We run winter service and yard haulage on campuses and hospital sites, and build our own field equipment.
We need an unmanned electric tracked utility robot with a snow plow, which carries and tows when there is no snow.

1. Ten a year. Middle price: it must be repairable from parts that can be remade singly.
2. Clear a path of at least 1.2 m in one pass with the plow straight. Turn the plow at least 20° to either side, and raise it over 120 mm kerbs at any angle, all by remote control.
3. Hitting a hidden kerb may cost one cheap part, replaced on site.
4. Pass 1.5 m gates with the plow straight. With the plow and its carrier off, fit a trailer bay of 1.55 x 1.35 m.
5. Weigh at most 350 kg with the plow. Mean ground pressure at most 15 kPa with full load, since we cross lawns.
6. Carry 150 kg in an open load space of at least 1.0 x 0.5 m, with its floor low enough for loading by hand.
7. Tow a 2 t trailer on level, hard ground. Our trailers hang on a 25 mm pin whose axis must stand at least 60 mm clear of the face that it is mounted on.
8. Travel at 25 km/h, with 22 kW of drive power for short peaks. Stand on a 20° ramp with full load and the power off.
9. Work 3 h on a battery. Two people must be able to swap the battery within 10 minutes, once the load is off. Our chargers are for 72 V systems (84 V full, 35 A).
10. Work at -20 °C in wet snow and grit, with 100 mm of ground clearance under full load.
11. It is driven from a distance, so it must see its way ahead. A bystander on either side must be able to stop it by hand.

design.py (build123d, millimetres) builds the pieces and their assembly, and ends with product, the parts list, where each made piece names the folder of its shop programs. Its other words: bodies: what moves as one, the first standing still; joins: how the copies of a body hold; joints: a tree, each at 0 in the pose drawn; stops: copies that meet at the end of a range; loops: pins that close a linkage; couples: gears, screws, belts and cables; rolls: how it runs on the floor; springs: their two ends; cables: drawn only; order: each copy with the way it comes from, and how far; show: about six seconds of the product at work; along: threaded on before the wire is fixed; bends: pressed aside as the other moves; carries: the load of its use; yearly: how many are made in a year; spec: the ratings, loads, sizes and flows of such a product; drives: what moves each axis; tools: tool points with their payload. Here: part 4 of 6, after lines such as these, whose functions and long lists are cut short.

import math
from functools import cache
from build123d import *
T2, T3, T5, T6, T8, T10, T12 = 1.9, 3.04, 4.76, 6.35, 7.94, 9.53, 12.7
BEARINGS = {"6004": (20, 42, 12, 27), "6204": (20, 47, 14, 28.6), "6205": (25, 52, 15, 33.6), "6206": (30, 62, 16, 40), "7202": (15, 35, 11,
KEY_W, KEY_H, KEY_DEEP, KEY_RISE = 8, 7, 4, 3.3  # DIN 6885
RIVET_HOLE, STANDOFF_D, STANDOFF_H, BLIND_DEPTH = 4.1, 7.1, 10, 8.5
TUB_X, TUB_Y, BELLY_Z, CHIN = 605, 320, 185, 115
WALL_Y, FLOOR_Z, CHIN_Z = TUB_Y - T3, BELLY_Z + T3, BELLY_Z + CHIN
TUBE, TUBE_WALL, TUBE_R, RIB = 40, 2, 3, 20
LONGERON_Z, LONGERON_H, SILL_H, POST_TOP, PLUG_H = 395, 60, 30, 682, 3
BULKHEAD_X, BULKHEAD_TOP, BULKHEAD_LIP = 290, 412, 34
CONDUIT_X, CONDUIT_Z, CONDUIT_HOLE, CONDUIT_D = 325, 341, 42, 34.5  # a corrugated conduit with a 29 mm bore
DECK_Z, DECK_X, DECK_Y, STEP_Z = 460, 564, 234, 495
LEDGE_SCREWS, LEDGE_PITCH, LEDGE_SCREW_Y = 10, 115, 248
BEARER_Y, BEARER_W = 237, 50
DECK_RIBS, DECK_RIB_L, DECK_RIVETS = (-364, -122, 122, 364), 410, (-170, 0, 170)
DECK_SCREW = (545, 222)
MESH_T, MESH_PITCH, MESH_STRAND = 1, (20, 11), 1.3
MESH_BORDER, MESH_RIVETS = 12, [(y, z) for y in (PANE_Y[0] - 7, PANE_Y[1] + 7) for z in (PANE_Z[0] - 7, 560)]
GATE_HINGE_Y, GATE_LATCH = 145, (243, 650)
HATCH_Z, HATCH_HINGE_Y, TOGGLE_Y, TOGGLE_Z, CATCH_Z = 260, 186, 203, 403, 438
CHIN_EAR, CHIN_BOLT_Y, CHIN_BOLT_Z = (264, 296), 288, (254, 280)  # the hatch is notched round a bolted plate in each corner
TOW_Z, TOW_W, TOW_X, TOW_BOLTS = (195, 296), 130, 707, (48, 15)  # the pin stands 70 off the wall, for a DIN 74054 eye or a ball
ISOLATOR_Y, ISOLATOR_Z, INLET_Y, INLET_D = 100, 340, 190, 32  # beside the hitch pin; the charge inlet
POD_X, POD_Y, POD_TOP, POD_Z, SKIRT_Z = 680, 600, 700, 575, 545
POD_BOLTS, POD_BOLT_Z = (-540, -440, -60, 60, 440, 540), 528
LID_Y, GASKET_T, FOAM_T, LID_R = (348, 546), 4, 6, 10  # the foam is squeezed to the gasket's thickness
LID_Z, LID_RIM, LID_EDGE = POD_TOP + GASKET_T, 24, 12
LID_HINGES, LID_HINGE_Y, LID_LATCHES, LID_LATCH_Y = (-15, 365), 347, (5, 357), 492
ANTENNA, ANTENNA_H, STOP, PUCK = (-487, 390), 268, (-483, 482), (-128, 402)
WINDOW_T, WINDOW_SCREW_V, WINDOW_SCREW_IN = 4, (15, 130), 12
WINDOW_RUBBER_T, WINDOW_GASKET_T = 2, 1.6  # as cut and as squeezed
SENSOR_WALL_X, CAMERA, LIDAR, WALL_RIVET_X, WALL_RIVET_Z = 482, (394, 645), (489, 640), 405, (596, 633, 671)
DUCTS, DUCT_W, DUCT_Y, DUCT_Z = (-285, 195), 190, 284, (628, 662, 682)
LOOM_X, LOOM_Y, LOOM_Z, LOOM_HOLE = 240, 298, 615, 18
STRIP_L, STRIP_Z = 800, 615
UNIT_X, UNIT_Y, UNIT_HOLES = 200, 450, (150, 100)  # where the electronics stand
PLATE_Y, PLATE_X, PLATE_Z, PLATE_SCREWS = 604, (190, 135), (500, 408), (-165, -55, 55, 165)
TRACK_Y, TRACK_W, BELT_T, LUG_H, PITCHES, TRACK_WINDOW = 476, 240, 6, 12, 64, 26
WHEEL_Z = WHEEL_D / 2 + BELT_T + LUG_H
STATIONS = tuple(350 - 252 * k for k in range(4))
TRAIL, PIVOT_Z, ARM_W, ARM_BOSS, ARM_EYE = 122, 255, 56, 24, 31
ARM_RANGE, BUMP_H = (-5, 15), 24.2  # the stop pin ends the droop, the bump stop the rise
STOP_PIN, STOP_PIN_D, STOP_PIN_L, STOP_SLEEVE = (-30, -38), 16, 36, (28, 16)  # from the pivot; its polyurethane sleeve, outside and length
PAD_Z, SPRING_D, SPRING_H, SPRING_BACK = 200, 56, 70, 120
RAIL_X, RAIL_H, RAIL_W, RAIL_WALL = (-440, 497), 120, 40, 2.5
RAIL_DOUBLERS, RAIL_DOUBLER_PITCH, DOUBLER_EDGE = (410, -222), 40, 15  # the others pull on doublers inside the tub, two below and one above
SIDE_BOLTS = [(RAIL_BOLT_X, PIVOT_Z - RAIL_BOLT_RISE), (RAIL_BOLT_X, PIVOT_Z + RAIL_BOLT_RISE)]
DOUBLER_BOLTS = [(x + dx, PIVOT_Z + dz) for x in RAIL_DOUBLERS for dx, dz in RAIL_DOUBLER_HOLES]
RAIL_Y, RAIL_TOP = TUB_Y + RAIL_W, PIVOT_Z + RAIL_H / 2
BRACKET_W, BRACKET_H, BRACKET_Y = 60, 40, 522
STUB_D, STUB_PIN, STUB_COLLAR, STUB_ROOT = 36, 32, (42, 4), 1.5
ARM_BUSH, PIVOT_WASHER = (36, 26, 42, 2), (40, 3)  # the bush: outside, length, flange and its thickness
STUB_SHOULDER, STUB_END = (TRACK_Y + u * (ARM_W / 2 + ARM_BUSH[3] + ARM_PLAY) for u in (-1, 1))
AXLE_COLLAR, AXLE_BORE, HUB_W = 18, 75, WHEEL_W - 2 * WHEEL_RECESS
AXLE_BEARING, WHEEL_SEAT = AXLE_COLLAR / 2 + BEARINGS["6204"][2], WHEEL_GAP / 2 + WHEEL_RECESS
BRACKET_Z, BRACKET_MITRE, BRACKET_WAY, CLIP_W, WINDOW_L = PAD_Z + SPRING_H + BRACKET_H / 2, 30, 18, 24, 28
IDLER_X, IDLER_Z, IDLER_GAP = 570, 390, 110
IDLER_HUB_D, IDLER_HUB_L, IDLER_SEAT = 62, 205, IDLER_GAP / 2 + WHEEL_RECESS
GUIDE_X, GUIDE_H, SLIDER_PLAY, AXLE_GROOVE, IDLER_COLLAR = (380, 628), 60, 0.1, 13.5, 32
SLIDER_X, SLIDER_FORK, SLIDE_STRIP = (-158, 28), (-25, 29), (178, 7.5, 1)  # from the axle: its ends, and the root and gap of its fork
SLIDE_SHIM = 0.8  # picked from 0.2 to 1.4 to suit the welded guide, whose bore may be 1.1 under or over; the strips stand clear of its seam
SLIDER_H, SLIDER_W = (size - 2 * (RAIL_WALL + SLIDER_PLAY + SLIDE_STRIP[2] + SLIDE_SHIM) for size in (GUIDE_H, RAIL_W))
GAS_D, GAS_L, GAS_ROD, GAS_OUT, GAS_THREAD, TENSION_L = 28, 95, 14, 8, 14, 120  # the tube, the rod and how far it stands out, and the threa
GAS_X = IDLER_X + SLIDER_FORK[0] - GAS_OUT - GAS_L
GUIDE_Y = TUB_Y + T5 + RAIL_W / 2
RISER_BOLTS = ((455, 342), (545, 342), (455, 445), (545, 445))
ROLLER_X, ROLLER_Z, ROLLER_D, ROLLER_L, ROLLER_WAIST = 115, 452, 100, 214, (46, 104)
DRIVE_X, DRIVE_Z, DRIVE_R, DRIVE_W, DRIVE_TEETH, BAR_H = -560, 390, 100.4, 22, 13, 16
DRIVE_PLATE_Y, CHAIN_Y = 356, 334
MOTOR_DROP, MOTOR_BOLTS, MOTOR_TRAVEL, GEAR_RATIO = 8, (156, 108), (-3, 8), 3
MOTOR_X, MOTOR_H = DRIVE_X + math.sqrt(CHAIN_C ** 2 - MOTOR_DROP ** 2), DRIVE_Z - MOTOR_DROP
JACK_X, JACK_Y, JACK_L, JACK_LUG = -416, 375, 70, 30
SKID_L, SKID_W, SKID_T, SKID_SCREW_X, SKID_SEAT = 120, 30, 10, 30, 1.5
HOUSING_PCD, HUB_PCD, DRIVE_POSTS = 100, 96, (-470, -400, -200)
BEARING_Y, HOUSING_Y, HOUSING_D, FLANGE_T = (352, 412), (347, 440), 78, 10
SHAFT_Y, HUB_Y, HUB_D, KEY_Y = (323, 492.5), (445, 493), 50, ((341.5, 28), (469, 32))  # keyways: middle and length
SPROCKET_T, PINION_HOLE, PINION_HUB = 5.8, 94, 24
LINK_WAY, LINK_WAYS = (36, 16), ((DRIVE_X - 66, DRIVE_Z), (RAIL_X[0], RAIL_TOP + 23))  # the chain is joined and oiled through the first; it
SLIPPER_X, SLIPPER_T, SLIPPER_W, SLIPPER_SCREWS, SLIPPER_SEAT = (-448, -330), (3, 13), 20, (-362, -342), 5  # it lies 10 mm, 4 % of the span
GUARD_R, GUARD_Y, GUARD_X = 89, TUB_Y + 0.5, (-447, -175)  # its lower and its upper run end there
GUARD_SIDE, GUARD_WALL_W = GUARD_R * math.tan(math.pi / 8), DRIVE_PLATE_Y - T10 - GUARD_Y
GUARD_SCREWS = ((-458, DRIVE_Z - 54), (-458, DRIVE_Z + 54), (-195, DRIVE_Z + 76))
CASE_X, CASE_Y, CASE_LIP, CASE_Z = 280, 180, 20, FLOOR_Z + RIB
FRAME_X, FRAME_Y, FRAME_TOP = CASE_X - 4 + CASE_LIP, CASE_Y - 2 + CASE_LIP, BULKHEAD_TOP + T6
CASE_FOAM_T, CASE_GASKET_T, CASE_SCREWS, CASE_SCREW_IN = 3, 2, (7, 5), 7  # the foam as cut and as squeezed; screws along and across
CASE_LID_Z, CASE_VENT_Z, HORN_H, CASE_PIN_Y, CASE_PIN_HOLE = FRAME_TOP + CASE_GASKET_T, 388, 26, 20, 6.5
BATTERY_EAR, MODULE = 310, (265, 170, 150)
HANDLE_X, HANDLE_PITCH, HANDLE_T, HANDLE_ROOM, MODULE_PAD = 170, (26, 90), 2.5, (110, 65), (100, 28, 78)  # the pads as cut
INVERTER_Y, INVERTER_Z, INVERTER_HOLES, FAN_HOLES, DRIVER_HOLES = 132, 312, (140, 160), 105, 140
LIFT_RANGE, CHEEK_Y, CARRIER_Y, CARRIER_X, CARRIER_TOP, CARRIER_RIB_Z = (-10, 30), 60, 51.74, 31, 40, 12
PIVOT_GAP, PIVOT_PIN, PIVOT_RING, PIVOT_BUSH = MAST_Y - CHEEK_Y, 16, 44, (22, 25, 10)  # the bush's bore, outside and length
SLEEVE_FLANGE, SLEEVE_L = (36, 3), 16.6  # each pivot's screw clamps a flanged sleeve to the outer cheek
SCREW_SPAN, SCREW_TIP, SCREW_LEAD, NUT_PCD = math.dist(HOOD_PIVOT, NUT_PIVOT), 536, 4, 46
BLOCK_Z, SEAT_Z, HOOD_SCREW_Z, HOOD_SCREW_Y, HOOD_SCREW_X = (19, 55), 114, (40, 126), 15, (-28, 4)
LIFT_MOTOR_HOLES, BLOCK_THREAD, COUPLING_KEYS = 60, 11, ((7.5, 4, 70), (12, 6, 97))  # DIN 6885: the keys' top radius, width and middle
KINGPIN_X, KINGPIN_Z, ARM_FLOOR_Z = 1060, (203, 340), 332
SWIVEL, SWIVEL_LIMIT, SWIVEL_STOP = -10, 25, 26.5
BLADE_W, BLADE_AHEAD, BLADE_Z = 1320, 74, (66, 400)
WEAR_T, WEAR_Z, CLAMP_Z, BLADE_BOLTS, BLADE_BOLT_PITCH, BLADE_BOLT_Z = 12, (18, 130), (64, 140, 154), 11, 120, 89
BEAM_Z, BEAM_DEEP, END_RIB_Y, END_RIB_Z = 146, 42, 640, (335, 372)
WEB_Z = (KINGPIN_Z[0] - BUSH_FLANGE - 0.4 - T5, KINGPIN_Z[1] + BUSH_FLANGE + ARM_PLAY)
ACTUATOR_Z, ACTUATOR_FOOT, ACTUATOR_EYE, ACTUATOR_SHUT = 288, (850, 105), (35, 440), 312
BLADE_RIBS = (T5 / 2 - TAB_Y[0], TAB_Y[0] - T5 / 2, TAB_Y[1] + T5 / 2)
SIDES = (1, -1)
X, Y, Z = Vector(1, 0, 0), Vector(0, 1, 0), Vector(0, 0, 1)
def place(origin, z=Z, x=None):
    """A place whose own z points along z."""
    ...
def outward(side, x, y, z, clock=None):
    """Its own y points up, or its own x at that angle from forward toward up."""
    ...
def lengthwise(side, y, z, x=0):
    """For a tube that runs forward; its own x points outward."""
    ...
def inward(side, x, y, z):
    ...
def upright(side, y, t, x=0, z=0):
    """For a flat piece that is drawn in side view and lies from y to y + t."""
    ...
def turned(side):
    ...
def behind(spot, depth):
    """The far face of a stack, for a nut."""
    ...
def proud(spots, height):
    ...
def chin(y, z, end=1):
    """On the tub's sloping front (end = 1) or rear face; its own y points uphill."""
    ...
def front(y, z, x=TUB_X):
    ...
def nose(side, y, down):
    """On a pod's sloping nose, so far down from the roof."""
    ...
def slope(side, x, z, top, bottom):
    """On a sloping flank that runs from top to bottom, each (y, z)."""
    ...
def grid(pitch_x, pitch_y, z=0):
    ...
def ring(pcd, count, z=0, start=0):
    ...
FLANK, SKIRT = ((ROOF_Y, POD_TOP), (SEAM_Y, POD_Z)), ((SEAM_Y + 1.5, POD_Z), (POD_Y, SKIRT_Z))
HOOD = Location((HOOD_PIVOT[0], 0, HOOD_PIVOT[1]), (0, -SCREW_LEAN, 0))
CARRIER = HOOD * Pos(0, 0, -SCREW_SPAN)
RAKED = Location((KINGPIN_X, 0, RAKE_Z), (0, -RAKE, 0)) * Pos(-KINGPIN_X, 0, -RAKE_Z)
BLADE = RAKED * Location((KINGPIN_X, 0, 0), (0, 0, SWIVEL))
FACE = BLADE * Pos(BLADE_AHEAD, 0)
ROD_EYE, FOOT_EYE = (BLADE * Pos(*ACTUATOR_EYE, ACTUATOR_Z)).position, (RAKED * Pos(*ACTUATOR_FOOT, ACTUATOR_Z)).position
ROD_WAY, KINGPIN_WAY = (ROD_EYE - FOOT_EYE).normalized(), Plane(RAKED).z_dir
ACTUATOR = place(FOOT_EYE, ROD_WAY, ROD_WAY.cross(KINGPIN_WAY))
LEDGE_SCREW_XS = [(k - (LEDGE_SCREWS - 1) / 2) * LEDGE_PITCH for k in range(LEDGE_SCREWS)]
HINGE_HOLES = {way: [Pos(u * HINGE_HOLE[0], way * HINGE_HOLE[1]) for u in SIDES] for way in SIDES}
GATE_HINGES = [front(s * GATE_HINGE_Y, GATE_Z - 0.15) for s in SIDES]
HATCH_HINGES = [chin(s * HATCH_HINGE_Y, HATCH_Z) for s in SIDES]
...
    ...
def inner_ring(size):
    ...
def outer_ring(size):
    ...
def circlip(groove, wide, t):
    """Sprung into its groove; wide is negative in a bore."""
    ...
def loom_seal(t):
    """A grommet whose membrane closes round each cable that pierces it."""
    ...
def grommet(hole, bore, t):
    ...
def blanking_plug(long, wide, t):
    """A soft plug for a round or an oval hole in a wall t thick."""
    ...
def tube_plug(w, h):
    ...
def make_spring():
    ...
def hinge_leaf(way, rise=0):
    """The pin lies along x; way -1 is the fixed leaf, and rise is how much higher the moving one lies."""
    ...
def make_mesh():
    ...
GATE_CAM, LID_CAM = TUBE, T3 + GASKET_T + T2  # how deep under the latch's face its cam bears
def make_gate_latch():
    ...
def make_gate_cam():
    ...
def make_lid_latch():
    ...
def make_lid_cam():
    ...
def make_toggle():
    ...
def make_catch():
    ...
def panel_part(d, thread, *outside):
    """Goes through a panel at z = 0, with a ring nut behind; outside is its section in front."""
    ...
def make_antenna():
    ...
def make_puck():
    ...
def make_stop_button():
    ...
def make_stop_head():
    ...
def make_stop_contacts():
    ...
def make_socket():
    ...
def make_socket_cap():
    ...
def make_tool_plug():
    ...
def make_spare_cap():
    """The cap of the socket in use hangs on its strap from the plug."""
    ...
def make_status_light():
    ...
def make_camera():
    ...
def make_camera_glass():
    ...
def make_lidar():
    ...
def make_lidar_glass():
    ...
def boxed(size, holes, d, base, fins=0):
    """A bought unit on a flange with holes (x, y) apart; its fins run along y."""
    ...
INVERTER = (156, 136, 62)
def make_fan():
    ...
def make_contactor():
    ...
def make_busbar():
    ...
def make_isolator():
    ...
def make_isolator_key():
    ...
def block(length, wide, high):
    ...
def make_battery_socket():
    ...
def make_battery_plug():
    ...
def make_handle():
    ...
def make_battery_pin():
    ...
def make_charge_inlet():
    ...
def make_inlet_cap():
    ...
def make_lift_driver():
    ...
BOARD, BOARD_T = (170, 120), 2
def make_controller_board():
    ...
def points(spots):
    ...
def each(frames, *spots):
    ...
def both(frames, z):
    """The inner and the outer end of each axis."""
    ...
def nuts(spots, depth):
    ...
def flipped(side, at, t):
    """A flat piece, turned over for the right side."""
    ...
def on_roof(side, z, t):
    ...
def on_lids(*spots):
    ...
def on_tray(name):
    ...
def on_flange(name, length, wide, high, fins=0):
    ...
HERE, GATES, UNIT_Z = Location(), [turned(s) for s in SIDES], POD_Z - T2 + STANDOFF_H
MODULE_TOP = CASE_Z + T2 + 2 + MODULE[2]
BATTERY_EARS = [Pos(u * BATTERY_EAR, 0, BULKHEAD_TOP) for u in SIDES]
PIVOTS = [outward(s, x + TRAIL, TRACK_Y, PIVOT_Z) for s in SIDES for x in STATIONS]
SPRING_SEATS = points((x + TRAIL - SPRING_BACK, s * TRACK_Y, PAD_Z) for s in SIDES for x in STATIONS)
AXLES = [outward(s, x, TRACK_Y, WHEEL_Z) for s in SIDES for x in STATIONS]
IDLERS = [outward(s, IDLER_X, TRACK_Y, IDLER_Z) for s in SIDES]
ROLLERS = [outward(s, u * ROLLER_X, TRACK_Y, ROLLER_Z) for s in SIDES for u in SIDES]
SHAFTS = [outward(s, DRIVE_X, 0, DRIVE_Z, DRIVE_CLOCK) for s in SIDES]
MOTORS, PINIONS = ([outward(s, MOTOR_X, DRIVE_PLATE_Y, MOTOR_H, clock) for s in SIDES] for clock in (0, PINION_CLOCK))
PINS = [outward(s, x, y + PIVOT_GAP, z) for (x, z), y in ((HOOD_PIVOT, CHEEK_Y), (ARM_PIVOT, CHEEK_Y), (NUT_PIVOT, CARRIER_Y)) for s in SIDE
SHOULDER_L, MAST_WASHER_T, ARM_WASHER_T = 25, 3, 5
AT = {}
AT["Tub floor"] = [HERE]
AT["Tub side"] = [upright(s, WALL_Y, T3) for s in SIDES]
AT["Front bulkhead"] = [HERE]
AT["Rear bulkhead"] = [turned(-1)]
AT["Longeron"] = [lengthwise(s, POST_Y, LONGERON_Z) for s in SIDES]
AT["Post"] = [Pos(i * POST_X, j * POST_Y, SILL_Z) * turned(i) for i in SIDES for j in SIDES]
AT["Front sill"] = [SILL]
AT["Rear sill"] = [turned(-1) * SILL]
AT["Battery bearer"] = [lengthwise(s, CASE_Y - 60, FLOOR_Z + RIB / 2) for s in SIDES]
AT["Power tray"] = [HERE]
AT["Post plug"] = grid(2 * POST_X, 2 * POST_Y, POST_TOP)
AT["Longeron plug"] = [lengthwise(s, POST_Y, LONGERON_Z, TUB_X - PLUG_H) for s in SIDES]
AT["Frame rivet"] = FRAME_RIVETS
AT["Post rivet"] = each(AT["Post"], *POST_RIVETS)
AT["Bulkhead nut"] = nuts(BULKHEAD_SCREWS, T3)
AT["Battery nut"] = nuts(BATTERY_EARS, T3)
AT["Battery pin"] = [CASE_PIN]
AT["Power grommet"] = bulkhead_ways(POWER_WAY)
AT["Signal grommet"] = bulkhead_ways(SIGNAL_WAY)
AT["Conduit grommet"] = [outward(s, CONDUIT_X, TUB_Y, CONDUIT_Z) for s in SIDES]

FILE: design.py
AT["Link plug"] = [inward(s, x, WALL_Y, z) for s in SIDES for x, z in LINK_WAYS]
AT["Tow bracket"] = [HERE]
AT["Tow bolt"] = proud(TOW_HOLES, T6)
AT["Tow nut"] = nuts(TOW_LOWER_HOLES, T3)
AT["Tow doubler"] = [behind(chin(0, TOW_Z[1] - TOW_BOLTS[1], -1), T3)]
AT["Tow doubler nut"] = nuts(TOW_UPPER_HOLES, T3 + T6)
AT["Chin plate"] = [chin(s * CHIN_BOLT_Y, sum(CHIN_BOLT_Z) / 2) for s in SIDES]
AT["Chin bolt"] = proud(CHIN_HOLES, T3)
AT["Chin nut"] = nuts(CHIN_HOLES, T3)
AT["Ledge"] = [turned(s) for s in SIDES]

AT["Deck bearer"] = [turned(s) * Pos(0, BEARER_Y, DECK_Z - T3 - T6) for s in SIDES]
AT["Ledge screw"] = points((x, s * LEDGE_SCREW_Y, DECK_Z) for s in SIDES for x in LEDGE_SCREW_XS)
AT["Ledge grommet"] = points((u * LOOM_X, s * LOOM_Y, STEP_Z) for s in SIDES for u in SIDES)
AT["Deck"] = points([(0, 0, DECK_Z - T3)])
AT["Deck rib"] = [place((x, 0, DECK_Z - T3 - RIB / 2), -Y) for x in DECK_RIBS]
AT["Deck rivet"] = points((x, y, DECK_Z) for x in DECK_RIBS for y in DECK_RIVETS)
AT["Deck screw"] = grid(2 * DECK_SCREW[0], 2 * DECK_SCREW[1], DECK_Z)

# Gates and hatch
AT["Gate"] = GATES
AT["Mesh"] = each(GATES, *[flipped(s, front(0, 0, TUB_X - T2 - MESH_T), MESH_T) for s in SIDES])
AT["Mesh rivet"] = each(GATES, *[front(s * y, z) for s in SIDES for y, z in MESH_RIVETS])
AT["Gate hinge leaf"] = each(GATES, *GATE_HINGES)
AT["Sill hinge leaf"] = each(GATES, *GATE_HINGES)
AT["Gate rivet"] = each(AT["Gate hinge leaf"], *proud(HINGE_HOLES[1], T2))
AT["Sill rivet"] = each(AT["Gate hinge leaf"], *proud(HINGE_HOLES[-1], T2))
AT["Gate latch"] = each(GATES, *[front(0, GATE_LATCH[1]) * Rot(0, 0, 90 - 90 * s) * Pos(GATE_LATCH[0], 0) for s in SIDES])
AT["Gate latch nut"] = nuts(AT["Gate latch"], T2)
AT["Gate cam"] = AT["Gate latch"]
AT["Hatch"] = [HERE]
AT["Hatch hinge leaf"] = HATCH_HINGES
AT["Floor hinge leaf"] = HATCH_HINGES
AT["Hatch rivet"] = each(HATCH_HINGES, *proud(HINGE_HOLES[1], T2))
AT["Toggle rivet"] = proud(TOGGLE_RIVETS, T2)
AT["Floor rivet"] = each(HATCH_HINGES, *proud(HINGE_HOLES[-1], T2))
AT["Toggle latch"] = [front(s * TOGGLE_Y, TOGGLE_Z) for s in SIDES]
AT["Catch"] = [front(s * TOGGLE_Y, CATCH_Z) for s in SIDES]
AT["Catch rivet"] = proud(CATCH_RIVETS + SOCKET_RIVETS, T2)
AT["Socket plate"] = [HERE]
AT["Plate rivet"] = [PLATE_RIVET]
AT["Tool socket"] = SOCKETS
AT["Socket nut"] = nuts(SOCKETS, T2)
AT["Tool plug"] = SOCKETS[:1]
AT["Socket cap"] = SOCKETS[1:]
AT["Spare cap"] = [SOCKETS[0] * Rot(0, 0, -30)]

# Pods
AT["Left pod shell"] = [HERE]
AT["Right pod shell"] = [HERE]
AT["Pod floor"] = [turned(s) for s in SIDES]
AT["Left sensor wall"] = [HERE]
AT["Right sensor wall"] = [HERE]
AT["Wall rivet"] = wall_rivets(1) + wall_rivets(-1)
AT["Shell rivet"] = shell_rivets(1) + shell_rivets(-1)
AT["Pod bolt"] = [inward(s, x, WALL_Y - T3, POD_BOLT_Z) for s in SIDES for x in POD_BOLTS]
AT["Pod nut"] = nuts(AT["Pod bolt"], 2 * T3 + T2)
AT["Standoff"] = each(AT["Pod floor"], *UNIT_POSTS)
AT["Pod grommet"] = [inward(s, u * LOOM_X, TUB_Y, LOOM_Z) for s in SIDES for u in SIDES]
AT["Window gasket"] = [flipped(s, nose(s, 0, 0), WINDOW_RUBBER_T) for s in SIDES]
AT["Window"] = [flipped(s, nose(s, 0, 0) * Pos(0, 0, WINDOW_GASKET_T), WINDOW_T) for s in SIDES]
AT["Window screw"] = proud([nose(s, *at) for s in SIDES for at in window_screws()], WINDOW_GASKET_T + WINDOW_T)
AT["Window nut"] = nuts(AT["Window screw"], WINDOW_T + WINDOW_GASKET_T + T2)
AT["Camera"] = [front(s * CAMERA[0], CAMERA[1], SENSOR_WALL_X + T2) for s in SIDES]
AT["Camera glass"] = AT["Camera"]
AT["Lidar"] = [front(s * LIDAR[0], LIDAR[1], SENSOR_WALL_X + T2) for s in SIDES]
AT["Lidar glass"] = AT["Lidar"]
AT["Sensor screw"] = proud([at for k in (0, 1) for at in each([AT["Camera"][k]], *CAMERA_SCREWS) + each([AT["Lidar"][k]], *LIDAR_SCREWS)], SENSOR_FOOT)
AT["Sensor nut"] = nuts(AT["Sensor screw"], SENSOR_FOOT + T2)
AT["Computer"] = points([(UNIT_X, UNIT_Y, UNIT_Z)])
AT["Navigation unit"] = points([(-UNIT_X, UNIT_Y, UNIT_Z)])
AT["Radio"] = points([(-UNIT_X, -UNIT_Y, UNIT_Z)])
AT["Controller board"] = points([(UNIT_X, -UNIT_Y, UNIT_Z)])
AT["Unit screw"] = proud(AT["Standoff"], STANDOFF_H + BOARD_T)
AT["Lid gasket"] = [on_roof(s, POD_TOP, FOAM_T) for s in SIDES]
AT["Front lid"] = [on_roof(s, LID_Z, T3) for s in SIDES]
AT["Middle lid"] = AT["Front lid"]
AT["Left rear lid"] = AT["Front lid"][:1]
AT["Right rear lid"] = AT["Front lid"][1:]
AT["Lid screw"] = on_lids(*LID_SCREWS)
AT["Lid spacer"] = proud(AT["Lid screw"], -T3 - GASKET_T)
AT["Lid nut"] = nuts(AT["Lid screw"], LID_CAM)
AT["Lid hinge leaf"] = [lid_hinge(s, x) for s in SIDES for x in LID_HINGES]
AT["Roof hinge leaf"] = AT["Lid hinge leaf"]
AT["Lid rivet"] = each(AT["Lid hinge leaf"], *proud(HINGE_HOLES[1], GASKET_T + T3 + T2))
AT["Roof rivet"] = each(AT["Lid hinge leaf"], *proud(HINGE_HOLES[-1], T2))
AT["Lid latch"] = [place((x, s * LID_LATCH_Y, LID_Z + T3), Z, Y * s) for s in SIDES for x in LID_LATCHES]
AT["Lid latch nut"] = nuts(AT["Lid latch"], T3)
AT["Lid cam"] = AT["Lid latch"]
AT["Antenna"] = on_lids(ANTENNA)
AT["Antenna nut"] = nuts(AT["Antenna"], T3)
AT["Puck"] = on_lids(PUCK)[:1]
AT["Puck nut"] = nuts(AT["Puck"], T3)
AT["Stop button"] = on_lids(STOP)
AT["Stop head"] = AT["Stop button"]
AT["Stop nut"] = nuts(AT["Stop button"], T3)
AT["Stop contacts"] = AT["Stop button"]
AT["Status light"] = [slope(s, 0, STRIP_Z, *FLANK) for s in SIDES]
AT["Duct"] = [Pos(x, 0) * turned(s) for s in SIDES for x in DUCTS]
AT["Duct rivet"] = [inward(s, x, TUB_Y - T2, z) for s in SIDES for d in DUCTS for x, z in duct_rivets(d)]
AT["Side plate"] = AT["Pod floor"]
AT["Plate screw"] = proud(plate_screws(1) + plate_screws(-1), T3)
AT["Plate nut"] = nuts(AT["Plate screw"], T3 + T2)

# Battery and power gear
AT["Battery case"] = [HERE]
AT["Battery end"] = [turned(s) * front(0, 0, CASE_X - T2 - 2) for s in SIDES]
AT["Battery frame"] = points([(0, 0, BULKHEAD_TOP)])
AT["Battery vent"] = [CASE_VENT]
AT["Vent nut"] = nuts([CASE_VENT], T2)
AT["Heater mat"] = points([(0, 0, CASE_Z + T2)])
AT["Battery module"] = grid(MODULE[0] + 4, MODULE[1] + 4, CASE_Z + T2 + 2)
AT["Battery manager"] = points([(135, 82, MODULE_TOP)])
AT["Module pad"] = grid(MODULE[0] + 4, 2 * MODULE[1] + 4 - MODULE_PAD[1], MODULE_TOP)
AT["Battery gasket"] = points([(0, 0, FRAME_TOP)])
AT["Case spacer"] = CASE_SCREW_SPOTS
AT["Battery lid"] = points([(0, 0, CASE_LID_Z)])
AT["Case screw"] = proud(CASE_SCREW_SPOTS, CASE_GASKET_T + T3)
AT["Handle"] = HANDLES
AT["Handle rivet"] = proud(HANDLE_HOLES, HANDLE_T)
AT["Battery socket"] = [BATTERY_PLUG]
AT["Battery plug"] = [BATTERY_PLUG]
AT["Socket screw"] = nuts(each([BATTERY_PLUG], *BATTERY_PLUG_HOLES), T3)
AT["Battery screw"] = proud(BATTERY_EARS, T6)
AT["Isolator"] = [ISOLATOR]
AT["Isolator nut"] = [ISOLATOR]
AT["Isolator key"] = [ISOLATOR]
AT["Charge inlet"] = [INLET]
AT["Inlet nut"] = nuts([INLET], T3)
AT["Inlet cap"] = [INLET]
AT["Charge fuse"] = on_tray("Charge fuse")
AT["Auxiliary fuse"] = on_tray("Auxiliary fuse")
AT["Main fuse"] = on_tray("Main fuse")
AT["Contactor"] = on_tray("Contactor")
AT["Precharge resistor"] = on_tray("Precharge resistor")
AT["Lift fuse"] = on_tray("Lift fuse")
AT["Busbar"] = on_tray("Busbar")
AT["Converter 24 V"] = on_tray("Converter 24 V")
AT["Converter 12 V"] = on_tray("Converter 12 V")
AT["Tray screw"] = proud(TRAY_SCREWS, 4)
AT["Tray nut"] = nuts(TRAY_SCREWS, T3)
AT["Inverter"] = INVERTERS
AT["Inverter fan"] = proud(INVERTERS, INVERTER[2])
AT["Inverter screw"] = proud(BULKHEAD_SCREWS[:8], 8)
AT["Lift driver"] = [LIFT_DRIVER]
AT["Driver screw"] = proud(BULKHEAD_SCREWS[8:], 3)

# Track frames
RAIL_SPOTS = [lengthwise(s, TUB_Y + RAIL_W / 2, PIVOT_Z) for s in SIDES]
AT["Left rail"] = RAIL_SPOTS[:1]
AT["Right rail"] = RAIL_SPOTS[1:]
AT["Rail cap"] = each(RAIL_SPOTS, *ends(*RAIL_X))
AT["Stub"] = [outward(s, x + TRAIL, 0, PIVOT_Z) for s in SIDES for x in STATIONS]
STOP_CLOCK = math.degrees(math.atan2(STOP_PIN[1], STOP_PIN[0])) - ARM_RANGE[0]
AT["Stop plate"] = [upright(s, STUB_SHOULDER - STUB_COLLAR[1] - T8, T8, x + TRAIL, PIVOT_Z) * Rot(0, 0, STOP_CLOCK) for s in SIDES for x in STATIONS]
AT["Spring bracket"] = [outward(s, x + TRAIL - SPRING_BACK, 0, BRACKET_Z) for s in SIDES for x in STATIONS]
AT["Bracket cap"] = each(AT["Spring bracket"], BRACKET_END)
AT["Bracket plug"] = each(AT["Spring bracket"], place((0, BRACKET_H / 2, TRACK_Y), Y))
AT["Riser"] = [upright(s, TUB_Y, T5) for s in SIDES]
AT["Guide"] = [lengthwise(s, GUIDE_Y, IDLER_Z) for s in SIDES]
AT["Guide foot"] = [front(s * GUIDE_Y, IDLER_Z, GUIDE_X[0]) for s in SIDES]
AT["Drive plate"] = [upright(s, DRIVE_PLATE_Y - T10, T10) for s in SIDES]
AT["Guard wall"] = [front(s * (GUARD_Y + GUARD_WALL_W / 2), RAIL_TOP, GUARD_X[1]) for s in SIDES]
AT["Jack lug"] = [place((JACK_X, s * JACK_Y, MOTOR_H), -X, Z * s) for s in SIDES]
AT["Drive post"] = [outward(s, x, TUB_Y, LONGERON_Z) for s in SIDES for x in DRIVE_POSTS]
AT["Rail bolt"] = [outward(s, x, TUB_Y + RAIL_WALL, z) for s in SIDES for x, z in SIDE_BOLTS + DOUBLER_BOLTS]
AT["Rail nut"] = [inward(s, x, WALL_Y, z) for s in SIDES for x, z in SIDE_BOLTS]
AT["Rail doubler"] = [outward(-s, x, -WALL_Y, PIVOT_Z) for s in SIDES for x in RAIL_DOUBLERS]
AT["Rail doubler nut"] = [inward(s, x, WALL_Y - T5, z) for s in SIDES for x, z in DOUBLER_BOLTS]
AT["Riser bolt"] = [outward(s, x, TUB_Y + T5, z) for s in SIDES for x, z in RISER_BOLTS]
AT["Riser nut"] = nuts(AT["Riser bolt"], T5 + T3)
AT["Post screw"] = nuts(AT["Drive post"], T3 + TUBE_WALL)

# Suspension
AT["Trailing arm"] = [place(at.position, -Y) for at in PIVOTS]
AT["Arm bush"] = both(PIVOTS, ARM_W / 2)
AT["Pivot washer"] = proud(PIVOTS, STUB_END - TRACK_Y)
AT["Pivot screw"] = proud(AT["Pivot washer"], PIVOT_WASHER[1])
AT["Grease screw"] = points(at.position + Z * ARM_BOSS for at in PIVOTS)
AT["Stop sleeve"] = [inward(s, x + TRAIL + STOP_PIN[0], TRACK_Y - ARM_W / 2, PIVOT_Z + STOP_PIN[1]) for s in SIDES for x in STATIONS]
AT["Stop pin"] = proud(AT["Stop sleeve"], STOP_SLEEVE[1] - STOP_PIN_L)
AT["Front spring"] = SPRING_SEATS[::4]
AT["Spring"] = SPRING_SEATS[1:4] + SPRING_SEATS[5:]
AT["Spring screw"] = proud(SPRING_SEATS, SPRING_H + RAIL_WALL)
AT["Bump stop"] = SPRING_SEATS
AT["Wheel axle"] = AXLES
AT["Axle bearing inner"] = both(AXLES, AXLE_COLLAR / 2)
AT["Axle bearing outer"] = AT["Axle bearing inner"]
AT["Arm circlip"] = each(AT["Trailing arm"], Pos(-TRAIL, WHEEL_Z - PIVOT_Z, AXLE_BEARING))
AT["Wheel spacer"] = both(AXLES, AXLE_BEARING)
AT["Road wheel"] = each(AXLES, *[Pos(0, 0, u * (WHEEL_SEAT + HUB_W / 2)) for u in (-1, 1)])
AT["Wheel washer"] = both(AXLES, WHEEL_SEAT + HUB_W)
AT["Wheel screw"] = proud(AT["Wheel washer"], 3)

# Idlers and return rollers
AT["Slider"] = [outward(s, IDLER_X, GUIDE_Y, IDLER_Z, 0) for s in SIDES]
AT["Slide shim"] = each(AT["Slider"], *[place((sum(SLIDER_X) / 2, u * (SLIDER_H - SLIDE_STRIP[1] - 3.2) / 2, v * SLIDER_W / 2), Z * v) for u in SIDES for v in SIDES],
                        *[place((sum(SLIDER_X) / 2, u * SLIDER_H / 2, v * (SLIDER_W - SLIDE_STRIP[1] - 3.2) / 2), Y * u) for u in SIDES for v in SIDES])
AT["Slide strip"] = proud(AT["Slide shim"], SLIDE_SHIM)
AT["Idler spring"] = [front(s * GUIDE_Y, IDLER_Z, GAS_X) for s in SIDES]
AT["Spring rod"] = AT["Idler spring"]
AT["Tension screw"] = [place((GAS_X + GAS_THREAD - TENSION_L, s * GUIDE_Y, IDLER_Z), -X) for s in SIDES]
AT["Tension nut"] = nuts(AT["Guide foot"], T12)
AT["Idler axle"] = proud(IDLERS, -TRACK_Y)
AT["Axle lock screw"] = each(AT["Slider"], front(0, 0, AXLE_GROOVE + 12))
AT["Idler hub"] = IDLERS
AT["Idler spacer"] = proud(IDLERS, BEARINGS["6205"][2] - IDLER_HUB_L / 2)
AT["Idler bearing inner"] = both(IDLERS, IDLER_HUB_L / 2 - BEARINGS["6205"][2])
AT["Idler bearing outer"] = AT["Idler bearing inner"]
AT["Idler wheel"] = each(IDLERS, *[Pos(0, 0, u * (IDLER_SEAT + HUB_W / 2)) for u in (-1, 1)])
AT["Idler circlip"] = both(IDLERS, IDLER_SEAT + HUB_W)
AT["Idler washer"] = proud(IDLERS, IDLER_HUB_L / 2)
AT["Idler screw"] = proud(AT["Idler washer"], 2.5)
AT["Roller"] = ROLLERS
AT["Roller axle"] = proud(ROLLERS, -TRACK_Y)
AT["Roller bearing inner"] = both(ROLLERS, ROLLER_L / 2 - BEARINGS["6004"][2])
AT["Roller bearing outer"] = AT["Roller bearing inner"]
AT["Inner roller spacer"] = proud(ROLLERS, TUB_Y - TRACK_Y)
AT["Outer roller spacer"] = proud(ROLLERS, ROLLER_L / 2)
AT["Roller inner screw"] = nuts(ROLLERS, TRACK_Y - WALL_Y)
AT["Roller outer screw"] = proud(ROLLERS, PLATE_Y - TRACK_Y)

# Track drives
AT["Drive housing"] = [outward(s, DRIVE_X, 0, DRIVE_Z) for s in SIDES]
AT["Housing screw"] = each(AT["Drive housing"], *ring(HOUSING_PCD, 6, DRIVE_PLATE_Y + FLANGE_T))
AT["Drive bearing inner"] = each(SHAFTS, ends(BEARING_Y[0] + BEARINGS["6206"][2], 0)[0], Pos(0, 0, BEARING_Y[1]))
AT["Drive bearing outer"] = AT["Drive bearing inner"]
AT["Shaft seal"] = proud(SHAFTS, HOUSING_Y[1] - 8)
AT["Drive shaft"] = SHAFTS
AT["Sprocket key"] = each(SHAFTS, front(0, KEY_Y[0][0], 15 - KEY_DEEP))
AT["Hub key"] = each(SHAFTS, front(0, KEY_Y[1][0], 15 - KEY_DEEP))
AT["Sprocket"] = proud(SHAFTS, CHAIN_Y)
AT["Sprocket circlip"] = proud(SHAFTS, CHAIN_Y - SPROCKET_T / 2 - 1.5)
AT["Drive hub"] = SHAFTS
AT["Drive wheel"] = proud(SHAFTS, TRACK_Y)
AT["Drive rim"] = both(AT["Drive wheel"], DRIVE_W / 2)
AT["Hub washer"] = each(SHAFTS, *ring(HUB_PCD, 6, HUB_Y[1]))
AT["Hub screw"] = proud(AT["Hub washer"], 1.6)
AT["Shaft washer"] = proud(SHAFTS, HUB_Y[1])
AT["Shaft screw"] = proud(AT["Shaft washer"], 3)
AT["Gear head"] = MOTORS
AT["Gear output"] = PINIONS
AT["Motor housing"] = MOTORS
AT["Motor stator"] = MOTORS
AT["Motor rotor"] = MOTORS
AT["Motor brake"] = MOTORS
AT["Motor encoder"] = MOTORS
AT["Brake cover"] = MOTORS
AT["Motor screw"] = each(MOTORS, *grid(*MOTOR_BOLTS, FLANGE_T))
AT["Jack screw"] = [place((MOTOR_X - GEAR_R - JACK_L, s * JACK_Y, MOTOR_H), -X) for s in SIDES]
AT["Jack nut"] = AT["Jack lug"]
AT["Track skid"] = [outward(s, MOTOR_X, TRACK_Y, MOTOR_H) for s in SIDES]
AT["Skid washer"] = each(AT["Track skid"], *[place((u * SKID_SCREW_X, MOTOR_R + SKID_SEAT, 0), Y) for u in SIDES])
AT["Skid screw"] = proud(AT["Skid washer"], 1.6)
AT["Pinion"] = proud(PINIONS, PINION_Z)
AT["Pinion screw"] = each(AT["Pinion"], place((0, 12.5 + 12, 15), Y))
AT["Chain"] = [place((DRIVE_X, s * CHAIN_Y, DRIVE_Z), -Y) for s in SIDES]
AT["Chain slipper"] = [place((0, s * CHAIN_Y, RAIL_TOP), -Y) for s in SIDES]
AT["Slipper screw"] = points((x, s * CHAIN_Y, RAIL_TOP + SLIPPER_SEAT) for s in SIDES for x in SLIPPER_SCREWS)
AT["Left chain guard"] = [HERE]
AT["Right chain guard"] = [HERE]
AT["Guard screw"] = [outward(s, x, DRIVE_PLATE_Y + T2, z) for s in SIDES for x, z in GUARD_SCREWS]
AT["Track"] = [place((0, s * TRACK_Y, 0), -Y) for s in SIDES]
AT["Track clips"] = AT["Track"]

# Mast and lift
AT["Mount"] = [HERE]
AT["Wing"] = [chin(0, WING_Z) * Pos(0, 0, T5) * turned(s) * Rot(90, 0, 0) for s in SIDES]
AT["Left mast cheek"] = [HERE]
AT["Right mast cheek"] = [HERE]
AT["Mast tie"] = [HERE]
AT["Mast back"] = [HERE]
AT["Mount bolt"] = proud(MOUNT_HOLES, T5)
AT["Mount nut"] = nuts(MOUNT_CHIN_HOLES, T3)
AT["Mount doubler"] = nuts(MOUNT_TAIL_HOLES, T3)
AT["Mount doubler nut"] = proud(AT["Mount doubler"], T5)
AT["Pivot bush"] = proud(PINS, -PIVOT_GAP)
AT["Pivot ring"] = nuts(PINS[2:], PIVOT_GAP + T5)
AT["Pivot sleeve"] = PINS
AT["Pivot bolt"] = proud(PINS[:4], T6 + MAST_WASHER_T - SHOULDER_L) + proud(PINS[4:], T5 + ARM_WASHER_T - SHOULDER_L)
AT["Bolt washer"] = proud(PINS[:4], T6)
AT["Arm washer"] = proud(PINS[4:], T5)
AT["Sleeve washer"] = nuts(PINS, SLEEVE_L)
AT["Pivot nut"] = proud(AT["Sleeve washer"], 3)
AT["Hood"] = [HOOD]
AT["Hood pad"] = nuts(each([HOOD], *[outward(s, 0, CHEEK_Y, 0) for s in SIDES]), T3)
AT["Hood cover"] = [HOOD]
AT["Bearing block"] = [HOOD]
AT["Motor seat"] = [HOOD]
AT["Hood screw"] = each([HOOD], *HOOD_SIDE_SCREWS)
AT["Hood shim"] = each([HOOD], *[outward(s, sum(HOOD_SCREW_X) / 2, CHEEK_Y - T3, z) for z in HOOD_SCREW_Z for s in SIDES])
AT["Cover screw"] = each([HOOD], *HOOD_FRONT_SCREWS)
AT["Thrust bearing inner"] = [HOOD * Pos(0, 0, z) for z in (THRUST_Z[0], sum(THRUST_Z) / 2)]
AT["Thrust bearing outer"] = AT["Thrust bearing inner"]
AT["Block circlip"] = proud([HOOD], THRUST_Z[1])
AT["Lead screw"] = [HOOD]
AT["Lead nut"] = proud([CARRIER], CARRIER_TOP)
AT["Bearing nut"] = proud([HOOD], THRUST_Z[1])
AT["Screw key"] = [HOOD]
AT["Coupling"] = [HOOD]
AT["Coupling screw"] = [HOOD * front(0, z, r + 8) for r, _, z in COUPLING_KEYS]
AT["Lift motor flange"] = [HOOD]
AT["Lift motor"] = [HOOD]
AT["Lift rotor"] = [HOOD]
AT["Seat screw"] = nuts(each([HOOD], *grid(LIFT_MOTOR_HOLES, LIFT_MOTOR_HOLES, SEAT_Z)), 0)
AT["Nut carrier"] = [CARRIER]
AT["Carrier rib"] = [CARRIER * turned(s) * front(0, 0, CARRIER_X) for s in SIDES]
AT["Carrier screw"] = each([CARRIER], *ring(NUT_PCD, 4, CARRIER_TOP + 8, 45))
AT["Carrier nut"] = nuts(AT["Carrier screw"], 8 + T5)

# Push arm and blade
AT["Arm cheek"] = [upright(s, CHEEK_Y - T5, T5) for s in SIDES]
AT["Arm tie"] = [HERE]
AT["Arm floor"] = proud([RAKED], ARM_FLOOR_Z - T5)
AT["Arm toe"] = proud([RAKED], LOWER_PLATE_Z)
AT["Kingpin tube"] = [RAKED * Pos(KINGPIN_X, 0, KINGPIN_Z[0])]
AT["Actuator bracket"] = [RAKED]
AT["Kingpin bush"] = each([BLADE], *ends(*KINGPIN_Z))
AT["Kingpin"] = [BLADE]
AT["Kingpin washer"] = nuts([BLADE], -WEB_Z[0])
AT["Kingpin screw"] = proud(AT["Kingpin washer"], 2.5)
AT["Actuator"] = [ACTUATOR]
AT["Actuator wiper"] = proud([ACTUATOR], ACTUATOR_SHUT - 24)
AT["Actuator rod"] = proud([ACTUATOR], (ROD_EYE - FOOT_EYE).length)
AT["Actuator pin"] = [RAKED * Pos(*ACTUATOR_FOOT, ACTUATOR_Z - ACTUATOR_LUG / 2 - 1)]
AT["Actuator nut"] = nuts(AT["Actuator pin"], 0)
AT["Shear pin"] = [place(ROD_EYE, KINGPIN_WAY)]
AT["Pin circlip"] = nuts(AT["Shear pin"], ACTUATOR_LUG / 2 + 0.25)
AT["Blade skin"] = [FACE]
AT["Blade web"] = proud([BLADE], WEB_Z[1])
AT["Lower web"] = proud([BLADE], WEB_Z[0])
AT["Blade box"] = [BLADE]
AT["Box floor"] = proud([BLADE], BEAM_Z)
AT["Swivel stop"] = [BLADE * Rot(0, 0, -s * SWIVEL_STOP) * upright(s, CHEEK_Y - T5, T6) for s in SIDES]
AT["End rib"] = [BLADE * place((0, s * END_RIB_Y, 0), -Y) for s in SIDES]
AT["Blade rib"] = [BLADE * place((0, y, 0), -Y) for y in BLADE_RIBS]
AT["Blade beam"] = [FACE * Pos(-T3, 0, BEAM_Z)]
AT["Beam cap"] = each(AT["Blade beam"], *[place((0, s * (BLADE_W / 2 - T3), 0), -Y) for s in SIDES])
AT["Actuator tab"] = proud([BLADE], ACTUATOR_Z)
AT["Wear strip"] = [FACE * front(0, 0, 0)]
AT["Clamp strip"] = [FACE]

AT["Blade bolt"] = proud(each([FACE], *BLADE_HOLES), WEAR_T + T3)
AT["Blade nut"] = nuts(each([FACE], *BLADE_HOLES), T3)

if __name__ == "__main__":
    assembly = Compound(children=[
        *[at * make_tub_floor() for at in AT["Tub floor"]],  # Tub floor
        *[at * make_tub_side() for at in AT["Tub side"]],  # Tub side
        *[at * make_front_bulkhead() for at in AT["Front bulkhead"]],  # Front bulkhead
        *[at * make_rear_bulkhead() for at in AT["Rear bulkhead"]],  # Rear bulkhead
        *[at * make_longeron() for at in AT["Longeron"]],  # Longeron
        *[at * make_post() for at in AT["Post"]],  # Post
        *[at * make_front_sill() for at in AT["Front sill"]],  # Front sill
        *[at * make_rear_sill() for at in AT["Rear sill"]],  # Rear sill
        *[at * make_battery_bearer() for at in AT["Battery bearer"]],  # Battery bearer
        *[at * make_power_tray() for at in AT["Power tray"]],  # Power tray
        *[at * tube_plug(TUBE, TUBE) for at in AT["Post plug"]],  # Post plug
        *[at * tube_plug(TUBE, LONGERON_H) for at in AT["Longeron plug"]],  # Longeron plug
        *[at * rivet(TUBE_WALL, 12) for at in AT["Frame rivet"]],  # Frame rivet
        *[at * rivet(TUBE_WALL, 12) for at in AT["Post rivet"]],  # Post rivet
        *[at * clinch_nut(5) for at in AT["Bulkhead nut"]],  # Bulkhead nut
        *[at * clinch_nut(8) for at in AT["Battery nut"]],  # Battery nut
        *[at * make_battery_pin() for at in AT["Battery pin"]],  # Battery pin
        *[at * grommet(56, 48, T3) for at in AT["Power grommet"]],  # Power grommet
        *[at * grommet(44, 36, T3) for at in AT["Signal grommet"]],  # Signal grommet
        *[at * grommet(CONDUIT_HOLE, 35, T3) for at in AT["Conduit grommet"]],  # Conduit grommet
        *[at * blanking_plug(*LINK_WAY, T3) for at in AT["Link plug"]],  # Link plug
        *[at * make_tow_bracket() for at in AT["Tow bracket"]],  # Tow bracket
        *[at * cap_screw(10, 25) for at in AT["Tow bolt"]],  # Tow bolt
        *[at * clinch_nut(10) for at in AT["Tow nut"]],  # Tow nut
        *[at * make_tow_doubler() for at in AT["Tow doubler"]],  # Tow doubler
        *[at * clinch_nut(10) for at in AT["Tow doubler nut"]],  # Tow doubler nut
        *[at * make_chin_plate() for at in AT["Chin plate"]],  # Chin plate
        *[at * button_screw(8, 12) for at in AT["Chin bolt"]],  # Chin bolt
        *[at * clinch_nut(8) for at in AT["Chin nut"]],  # Chin nut
        *[at * make_ledge() for at in AT["Ledge"]],  # Ledge
        *[at * make_deck_bearer() for at in AT["Deck bearer"]],  # Deck bearer
        *[at * button_screw(6, 10) for at in AT["Ledge screw"]],  # Ledge screw
        *[at * grommet(LOOM_HOLE, 14, T3) for at in AT["Ledge grommet"]],  # Ledge grommet
        *[at * make_deck() for at in AT["Deck"]],  # Deck
        *[at * make_deck_rib() for at in AT["Deck rib"]],  # Deck rib
        *[at * rivet(T3 + TUBE_WALL) for at in AT["Deck rivet"]],  # Deck rivet
        *[at * button_screw(6, 10) for at in AT["Deck screw"]],  # Deck screw
        *[at * make_gate() for at in AT["Gate"]],  # Gate
        *[at * make_mesh() for at in AT["Mesh"]],  # Mesh
        *[at * rivet(T2 + MESH_T) for at in AT["Mesh rivet"]],  # Mesh rivet
        *[at * hinge_leaf(1) for at in AT["Gate hinge leaf"]],  # Gate hinge leaf
        *[at * hinge_leaf(-1) for at in AT["Sill hinge leaf"]],  # Sill hinge leaf
        *[at * rivet(2 * T2) for at in AT["Gate rivet"]],  # Gate rivet
        *[at * rivet(T2 + TUBE_WALL) for at in AT["Sill rivet"]],  # Sill rivet
        *[at * make_gate_latch() for at in AT["Gate latch"]],  # Gate latch
        *[at * hex_nut(28, 32, 5) for at in AT["Gate latch nut"]],  # Gate latch nut
        *[at * make_gate_cam() for at in AT["Gate cam"]],  # Gate cam
        *[at * make_hatch() for at in AT["Hatch"]],  # Hatch
        *[at * hinge_leaf(1) for at in AT["Hatch hinge leaf"]],  # Hatch hinge leaf
        *[at * hinge_leaf(-1) for at in AT["Floor hinge leaf"]],  # Floor hinge leaf
        *[at * rivet(2 * T2) for at in AT["Hatch rivet"]],  # Hatch rivet
        *[at * rivet(2 * T2) for at in AT["Toggle rivet"]],  # Toggle rivet
        *[at * rivet(T2 + T3) for at in AT["Floor rivet"]],  # Floor rivet
        *[at * make_toggle() for at in AT["Toggle latch"]],  # Toggle latch
        *[at * make_catch() for at in AT["Catch"]],  # Catch
        *[at * rivet(T2 + TUBE_WALL) for at in AT["Catch rivet"]],  # Catch rivet
        *[at * make_socket_plate() for at in AT["Socket plate"]],  # Socket plate
        *[at * rivet(T2) for at in AT["Plate rivet"]],  # Plate rivet
        *[at * make_socket() for at in AT["Tool socket"]],  # Tool socket
        *[at * hex_nut(21, 26, 4) for at in AT["Socket nut"]],  # Socket nut
        *[at * make_tool_plug() for at in AT["Tool plug"]],  # Tool plug
        *[at * make_socket_cap() for at in AT["Socket cap"]],  # Socket cap
        *[at * make_spare_cap() for at in AT["Spare cap"]],  # Spare cap
        *[at * make_left_pod_shell() for at in AT["Left pod shell"]],  # Left pod shell
        *[at * make_right_pod_shell() for at in AT["Right pod shell"]],  # Right pod shell
        *[at * make_pod_floor() for at in AT["Pod floor"]],  # Pod floor
        *[at * make_left_sensor_wall() for at in AT["Left sensor wall"]],  # Left sensor wall
        *[at * make_right_sensor_wall() for at in AT["Right sensor wall"]],  # Right sensor wall
        *[at * rivet(2 * T2) for at in AT["Wall rivet"]],  # Wall rivet
        *[at * rivet(T2) for at in AT["Shell rivet"]],  # Shell rivet
        *[at * button_screw(8, 16) for at in AT["Pod bolt"]],  # Pod bolt
        *[at * clinch_nut(8) for at in AT["Pod nut"]],  # Pod nut
        *[at * make_standoff() for at in AT["Standoff"]],  # Standoff
        *[at * loom_seal(T2) for at in AT["Pod grommet"]],  # Pod grommet
        *[at * make_window_gasket() for at in AT["Window gasket"]],  # Window gasket
        *[at * make_window() for at in AT["Window"]],  # Window
        *[at * button_screw(4, 12) for at in AT["Window screw"]],  # Window screw
        *[at * blind_nut(4) for at in AT["Window nut"]],  # Window nut
        *[at * make_camera() for at in AT["Camera"]],  # Camera
        *[at * make_camera_glass() for at in AT["Camera glass"]],  # Camera glass
        *[at * make_lidar() for at in AT["Lidar"]],  # Lidar
        *[at * make_lidar_glass() for at in AT["Lidar glass"]],  # Lidar glass
        *[at * cap_screw(4, 8) for at in AT["Sensor screw"]],  # Sensor screw
        *[at * clinch_nut(4) for at in AT["Sensor nut"]],  # Sensor nut
        *[at * boxed((132, 116, 56), UNIT_HOLES, 4, BOARD_T, 12) for at in AT["Computer"]],  # Computer
        *[at * boxed((110, 80, 32), UNIT_HOLES, 4, BOARD_T) for at in AT["Navigation unit"]],  # Navigation unit
        *[at * boxed((130, 105, 38), UNIT_HOLES, 4, BOARD_T, 8) for at in AT["Radio"]],  # Radio
        *[at * make_controller_board() for at in AT["Controller board"]],  # Controller board
        *[at * cap_screw(4, 8) for at in AT["Unit screw"]],  # Unit screw
        *[at * make_lid_gasket() for at in AT["Lid gasket"]],  # Lid gasket
        *[at * make_front_lid() for at in AT["Front lid"]],  # Front lid
        *[at * make_middle_lid() for at in AT["Middle lid"]],  # Middle lid
        *[at * make_left_rear_lid() for at in AT["Left rear lid"]],  # Left rear lid
        *[at * make_right_rear_lid() for at in AT["Right rear lid"]],  # Right rear lid
        *[at * button_screw(5, 16) for at in AT["Lid screw"]],  # Lid screw
        *[at * washer(5.3, 7.8, GASKET_T) for at in AT["Lid spacer"]],  # Lid spacer
        *[at * blind_nut(5) for at in AT["Lid nut"]],  # Lid nut
        *[at * hinge_leaf(1, GASKET_T + T3) for at in AT["Lid hinge leaf"]],  # Lid hinge leaf
        *[at * hinge_leaf(-1, GASKET_T + T3) for at in AT["Roof hinge leaf"]],  # Roof hinge leaf
        *[at * rivet(T2 + T3) for at in AT["Lid rivet"]],  # Lid rivet
        *[at * rivet(2 * T2) for at in AT["Roof rivet"]],  # Roof rivet
        *[at * make_lid_latch() for at in AT["Lid latch"]],  # Lid latch
        *[at * hex_nut(38, 42, 5) for at in AT["Lid latch nut"]],  # Lid latch nut
        *[at * make_lid_cam() for at in AT["Lid cam"]],  # Lid cam
        *[at * make_antenna() for at in AT["Antenna"]],  # Antenna
        *[at * hex_nut(16, 21, 4) for at in AT["Antenna nut"]],  # Antenna nut
        *[at * make_puck() for at in AT["Puck"]],  # Puck
        *[at * hex_nut(12, 17, 4) for at in AT["Puck nut"]],  # Puck nut
        *[at * make_stop_button() for at in AT["Stop button"]],  # Stop button
        *[at * make_stop_head() for at in AT["Stop head"]],  # Stop head
        *[at * hex_nut(22, 27, 6) for at in AT["Stop nut"]],  # Stop nut
        *[at * make_stop_contacts() for at in AT["Stop contacts"]],  # Stop contacts
        *[at * make_status_light() for at in AT["Status light"]],  # Status light
        *[at * make_duct() for at in AT["Duct"]],  # Duct
        *[at * rivet(2 * T2) for at in AT["Duct rivet"]],  # Duct rivet
        *[at * make_side_plate() for at in AT["Side plate"]],  # Side plate
        *[at * button_screw(6, 10) for at in AT["Plate screw"]],  # Plate screw
        *[at * clinch_nut(6) for at in AT["Plate nut"]],  # Plate nut
        *[at * make_battery_case() for at in AT["Battery case"]],  # Battery case
        *[at * make_battery_end() for at in AT["Battery end"]],  # Battery end
        *[at * make_battery_frame() for at in AT["Battery frame"]],  # Battery frame
        *[at * panel_part(12, 10, (8.5, 0), (8.5, 7, 1)) for at in AT["Battery vent"]],  # Battery vent
        *[at * hex_nut(12, 17, 5) for at in AT["Vent nut"]],  # Vent nut
        *[at * block(2 * MODULE[0] + 4, 2 * MODULE[1] + 4, 2) for at in AT["Heater mat"]],  # Heater mat
        *[at * block(*MODULE) for at in AT["Battery module"]],  # Battery module
        *[at * boxed((200, 120, 30), (0, 0), 4, 3, 12) for at in AT["Battery manager"]],  # Battery manager
        *[at * block(*MODULE_PAD[:2], CASE_LID_Z - MODULE_TOP) for at in AT["Module pad"]],  # Module pad
        *[at * make_battery_gasket() for at in AT["Battery gasket"]],  # Battery gasket
        *[at * washer(5.3, 7.8, CASE_GASKET_T) for at in AT["Case spacer"]],  # Case spacer
        *[at * make_battery_lid() for at in AT["Battery lid"]],  # Battery lid
        *[at * button_screw(5, 12) for at in AT["Case screw"]],  # Case screw
        *[at * make_handle() for at in AT["Handle"]],  # Handle
        *[at * rivet(HANDLE_T + T3) for at in AT["Handle rivet"]],  # Handle rivet
        *[at * make_battery_socket() for at in AT["Battery socket"]],  # Battery socket
        *[at * make_battery_plug() for at in AT["Battery plug"]],  # Battery plug
        *[at * button_screw(5, 10) for at in AT["Socket screw"]],  # Socket screw
        *[at * cap_screw(8, 16) for at in AT["Battery screw"]],  # Battery screw
        *[at * make_isolator() for at in AT["Isolator"]],  # Isolator
        *[at * hex_nut(22, 27, 6) for at in AT["Isolator nut"]],  # Isolator nut
        *[at * make_isolator_key() for at in AT["Isolator key"]],  # Isolator key
        *[at * make_charge_inlet() for at in AT["Charge inlet"]],  # Charge inlet
        *[at * hex_nut(INLET_D, 38, 6) for at in AT["Inlet nut"]],  # Inlet nut
        *[at * make_inlet_cap() for at in AT["Inlet cap"]],  # Inlet cap
        *[at * on_flange("Charge fuse", 54, 26, 30) for at in AT["Charge fuse"]],  # Charge fuse
        *[at * on_flange("Auxiliary fuse", 54, 26, 30) for at in AT["Auxiliary fuse"]],  # Auxiliary fuse
        *[at * on_flange("Main fuse", 86, 36, 42) for at in AT["Main fuse"]],  # Main fuse
        *[at * make_contactor() for at in AT["Contactor"]],  # Contactor
        *[at * on_flange("Precharge resistor", 70, 30, 24) for at in AT["Precharge resistor"]],  # Precharge resistor
        *[at * on_flange("Lift fuse", 54, 26, 30) for at in AT["Lift fuse"]],  # Lift fuse
        *[at * make_busbar() for at in AT["Busbar"]],  # Busbar
        *[at * on_flange("Converter 24 V", 120, 90, 44, 10) for at in AT["Converter 24 V"]],  # Converter 24 V
        *[at * on_flange("Converter 12 V", 120, 90, 44, 10) for at in AT["Converter 12 V"]],  # Converter 12 V
        *[at * cap_screw(5, 10) for at in AT["Tray screw"]],  # Tray screw
        *[at * clinch_nut(5) for at in AT["Tray nut"]],  # Tray nut
        *[at * boxed(INVERTER, INVERTER_HOLES, 5, 8, 14) for at in AT["Inverter"]],  # Inverter
        *[at * make_fan() for at in AT["Inverter fan"]],  # Inverter fan
        *[at * cap_screw(5, 16) for at in AT["Inverter screw"]],  # Inverter screw
        *[at * make_lift_driver() for at in AT["Lift driver"]],  # Lift driver
        *[at * cap_screw(5, 10) for at in AT["Driver screw"]],  # Driver screw
        *[at * make_left_rail() for at in AT["Left rail"]],  # Left rail
        *[at * make_right_rail() for at in AT["Right rail"]],  # Right rail
        *[at * make_rail_cap() for at in AT["Rail cap"]],  # Rail cap
        *[at * make_stub() for at in AT["Stub"]],  # Stub
        *[at * make_stop_plate() for at in AT["Stop plate"]],  # Stop plate
        *[at * make_spring_bracket() for at in AT["Spring bracket"]],  # Spring bracket
        *[at * make_bracket_cap() for at in AT["Bracket cap"]],  # Bracket cap
        *[at * blanking_plug(BRACKET_WAY, BRACKET_WAY, RAIL_WALL) for at in AT["Bracket plug"]],  # Bracket plug
        *[at * make_riser() for at in AT["Riser"]],  # Riser
        *[at * make_guide() for at in AT["Guide"]],  # Guide
        *[at * make_guide_foot() for at in AT["Guide foot"]],  # Guide foot
        *[at * make_drive_plate() for at in AT["Drive plate"]],  # Drive plate
        *[at * make_guard_wall() for at in AT["Guard wall"]],  # Guard wall
        *[at * make_jack_lug() for at in AT["Jack lug"]],  # Jack lug
        *[at * make_drive_post() for at in AT["Drive post"]],  # Drive post
        *[at * cap_screw(10, 20) for at in AT["Rail bolt"]],  # Rail bolt
        *[at * clinch_nut(10) for at in AT["Rail nut"]],  # Rail nut
        *[at * make_rail_doubler() for at in AT["Rail doubler"]],  # Rail doubler
        *[at * clinch_nut(10) for at in AT["Rail doubler nut"]],  # Rail doubler nut

        *[at * cap_screw(10, 16) for at in AT["Riser bolt"]],  # Riser bolt
        *[at * clinch_nut(10) for at in AT["Riser nut"]],  # Riser nut
        *[at * cap_screw(10, 20) for at in AT["Post screw"]],  # Post screw
        *[at * make_trailing_arm() for at in AT["Trailing arm"]],  # Trailing arm
        *[at * make_arm_bush() for at in AT["Arm bush"]],  # Arm bush
        *[at * washer(10.5, *PIVOT_WASHER) for at in AT["Pivot washer"]],  # Pivot washer
        *[at * button_screw(10, 20) for at in AT["Pivot screw"]],  # Pivot screw
        *[at * cap_screw(6, 6) for at in AT["Grease screw"]],  # Grease screw
        *[at * make_stop_pin() for at in AT["Stop pin"]],  # Stop pin
        *[at * washer(STOP_PIN_D, *STOP_SLEEVE) for at in AT["Stop sleeve"]],  # Stop sleeve
        *[at * make_spring() for at in AT["Front spring"]],  # Front spring
        *[at * make_spring() for at in AT["Spring"]],  # Spring
        *[at * cap_screw(10, 16) for at in AT["Spring screw"]],  # Spring screw
        *[at * make_bump_stop() for at in AT["Bump stop"]],  # Bump stop
        *[at * make_wheel_axle() for at in AT["Wheel axle"]],  # Wheel axle
        *[at * inner_ring("6204") for at in AT["Axle bearing inner"]],  # Axle bearing inner
        *[at * outer_ring("6204") for at in AT["Axle bearing outer"]],  # Axle bearing outer
        *[at * circlip(49.5, -4.4, 1.75) for at in AT["Arm circlip"]],  # Arm circlip
        *[at * make_wheel_spacer() for at in AT["Wheel spacer"]],  # Wheel spacer
        *[at * make_road_wheel() for at in AT["Road wheel"]],  # Road wheel
        *[at * washer(11, 40, 3) for at in AT["Wheel washer"]],  # Wheel washer
        *[at * button_screw(10, 20) for at in AT["Wheel screw"]],  # Wheel screw
        *[at * make_slider() for at in AT["Slider"]],  # Slider
        *[at * slide_strip(SLIDE_SHIM) for at in AT["Slide shim"]],  # Slide shim
        *[at * slide_strip(SLIDE_STRIP[2]) for at in AT["Slide strip"]],  # Slide strip
        *[at * make_idler_spring() for at in AT["Idler spring"]],  # Idler spring
        *[at * make_spring_rod() for at in AT["Spring rod"]],  # Spring rod
        *[at * set_screw(12, TENSION_L) for at in AT["Tension screw"]],  # Tension screw
        *[at * hex_nut(12, 18, 6) for at in AT["Tension nut"]],  # Tension nut
        *[at * make_idler_axle() for at in AT["Idler axle"]],  # Idler axle
        *[at * set_screw(8, 12) for at in AT["Axle lock screw"]],  # Axle lock screw
        *[at * make_idler_hub() for at in AT["Idler hub"]],  # Idler hub
        *[at * make_idler_spacer() for at in AT["Idler spacer"]],  # Idler spacer
        *[at * inner_ring("6205") for at in AT["Idler bearing inner"]],  # Idler bearing inner
        *[at * outer_ring("6205") for at in AT["Idler bearing outer"]],  # Idler bearing outer
        *[at * make_idler_wheel() for at in AT["Idler wheel"]],  # Idler wheel
        *[at * circlip(59, 5, 2) for at in AT["Idler circlip"]],  # Idler circlip
        *[at * washer(10.5, 30, 2.5) for at in AT["Idler washer"]],  # Idler washer
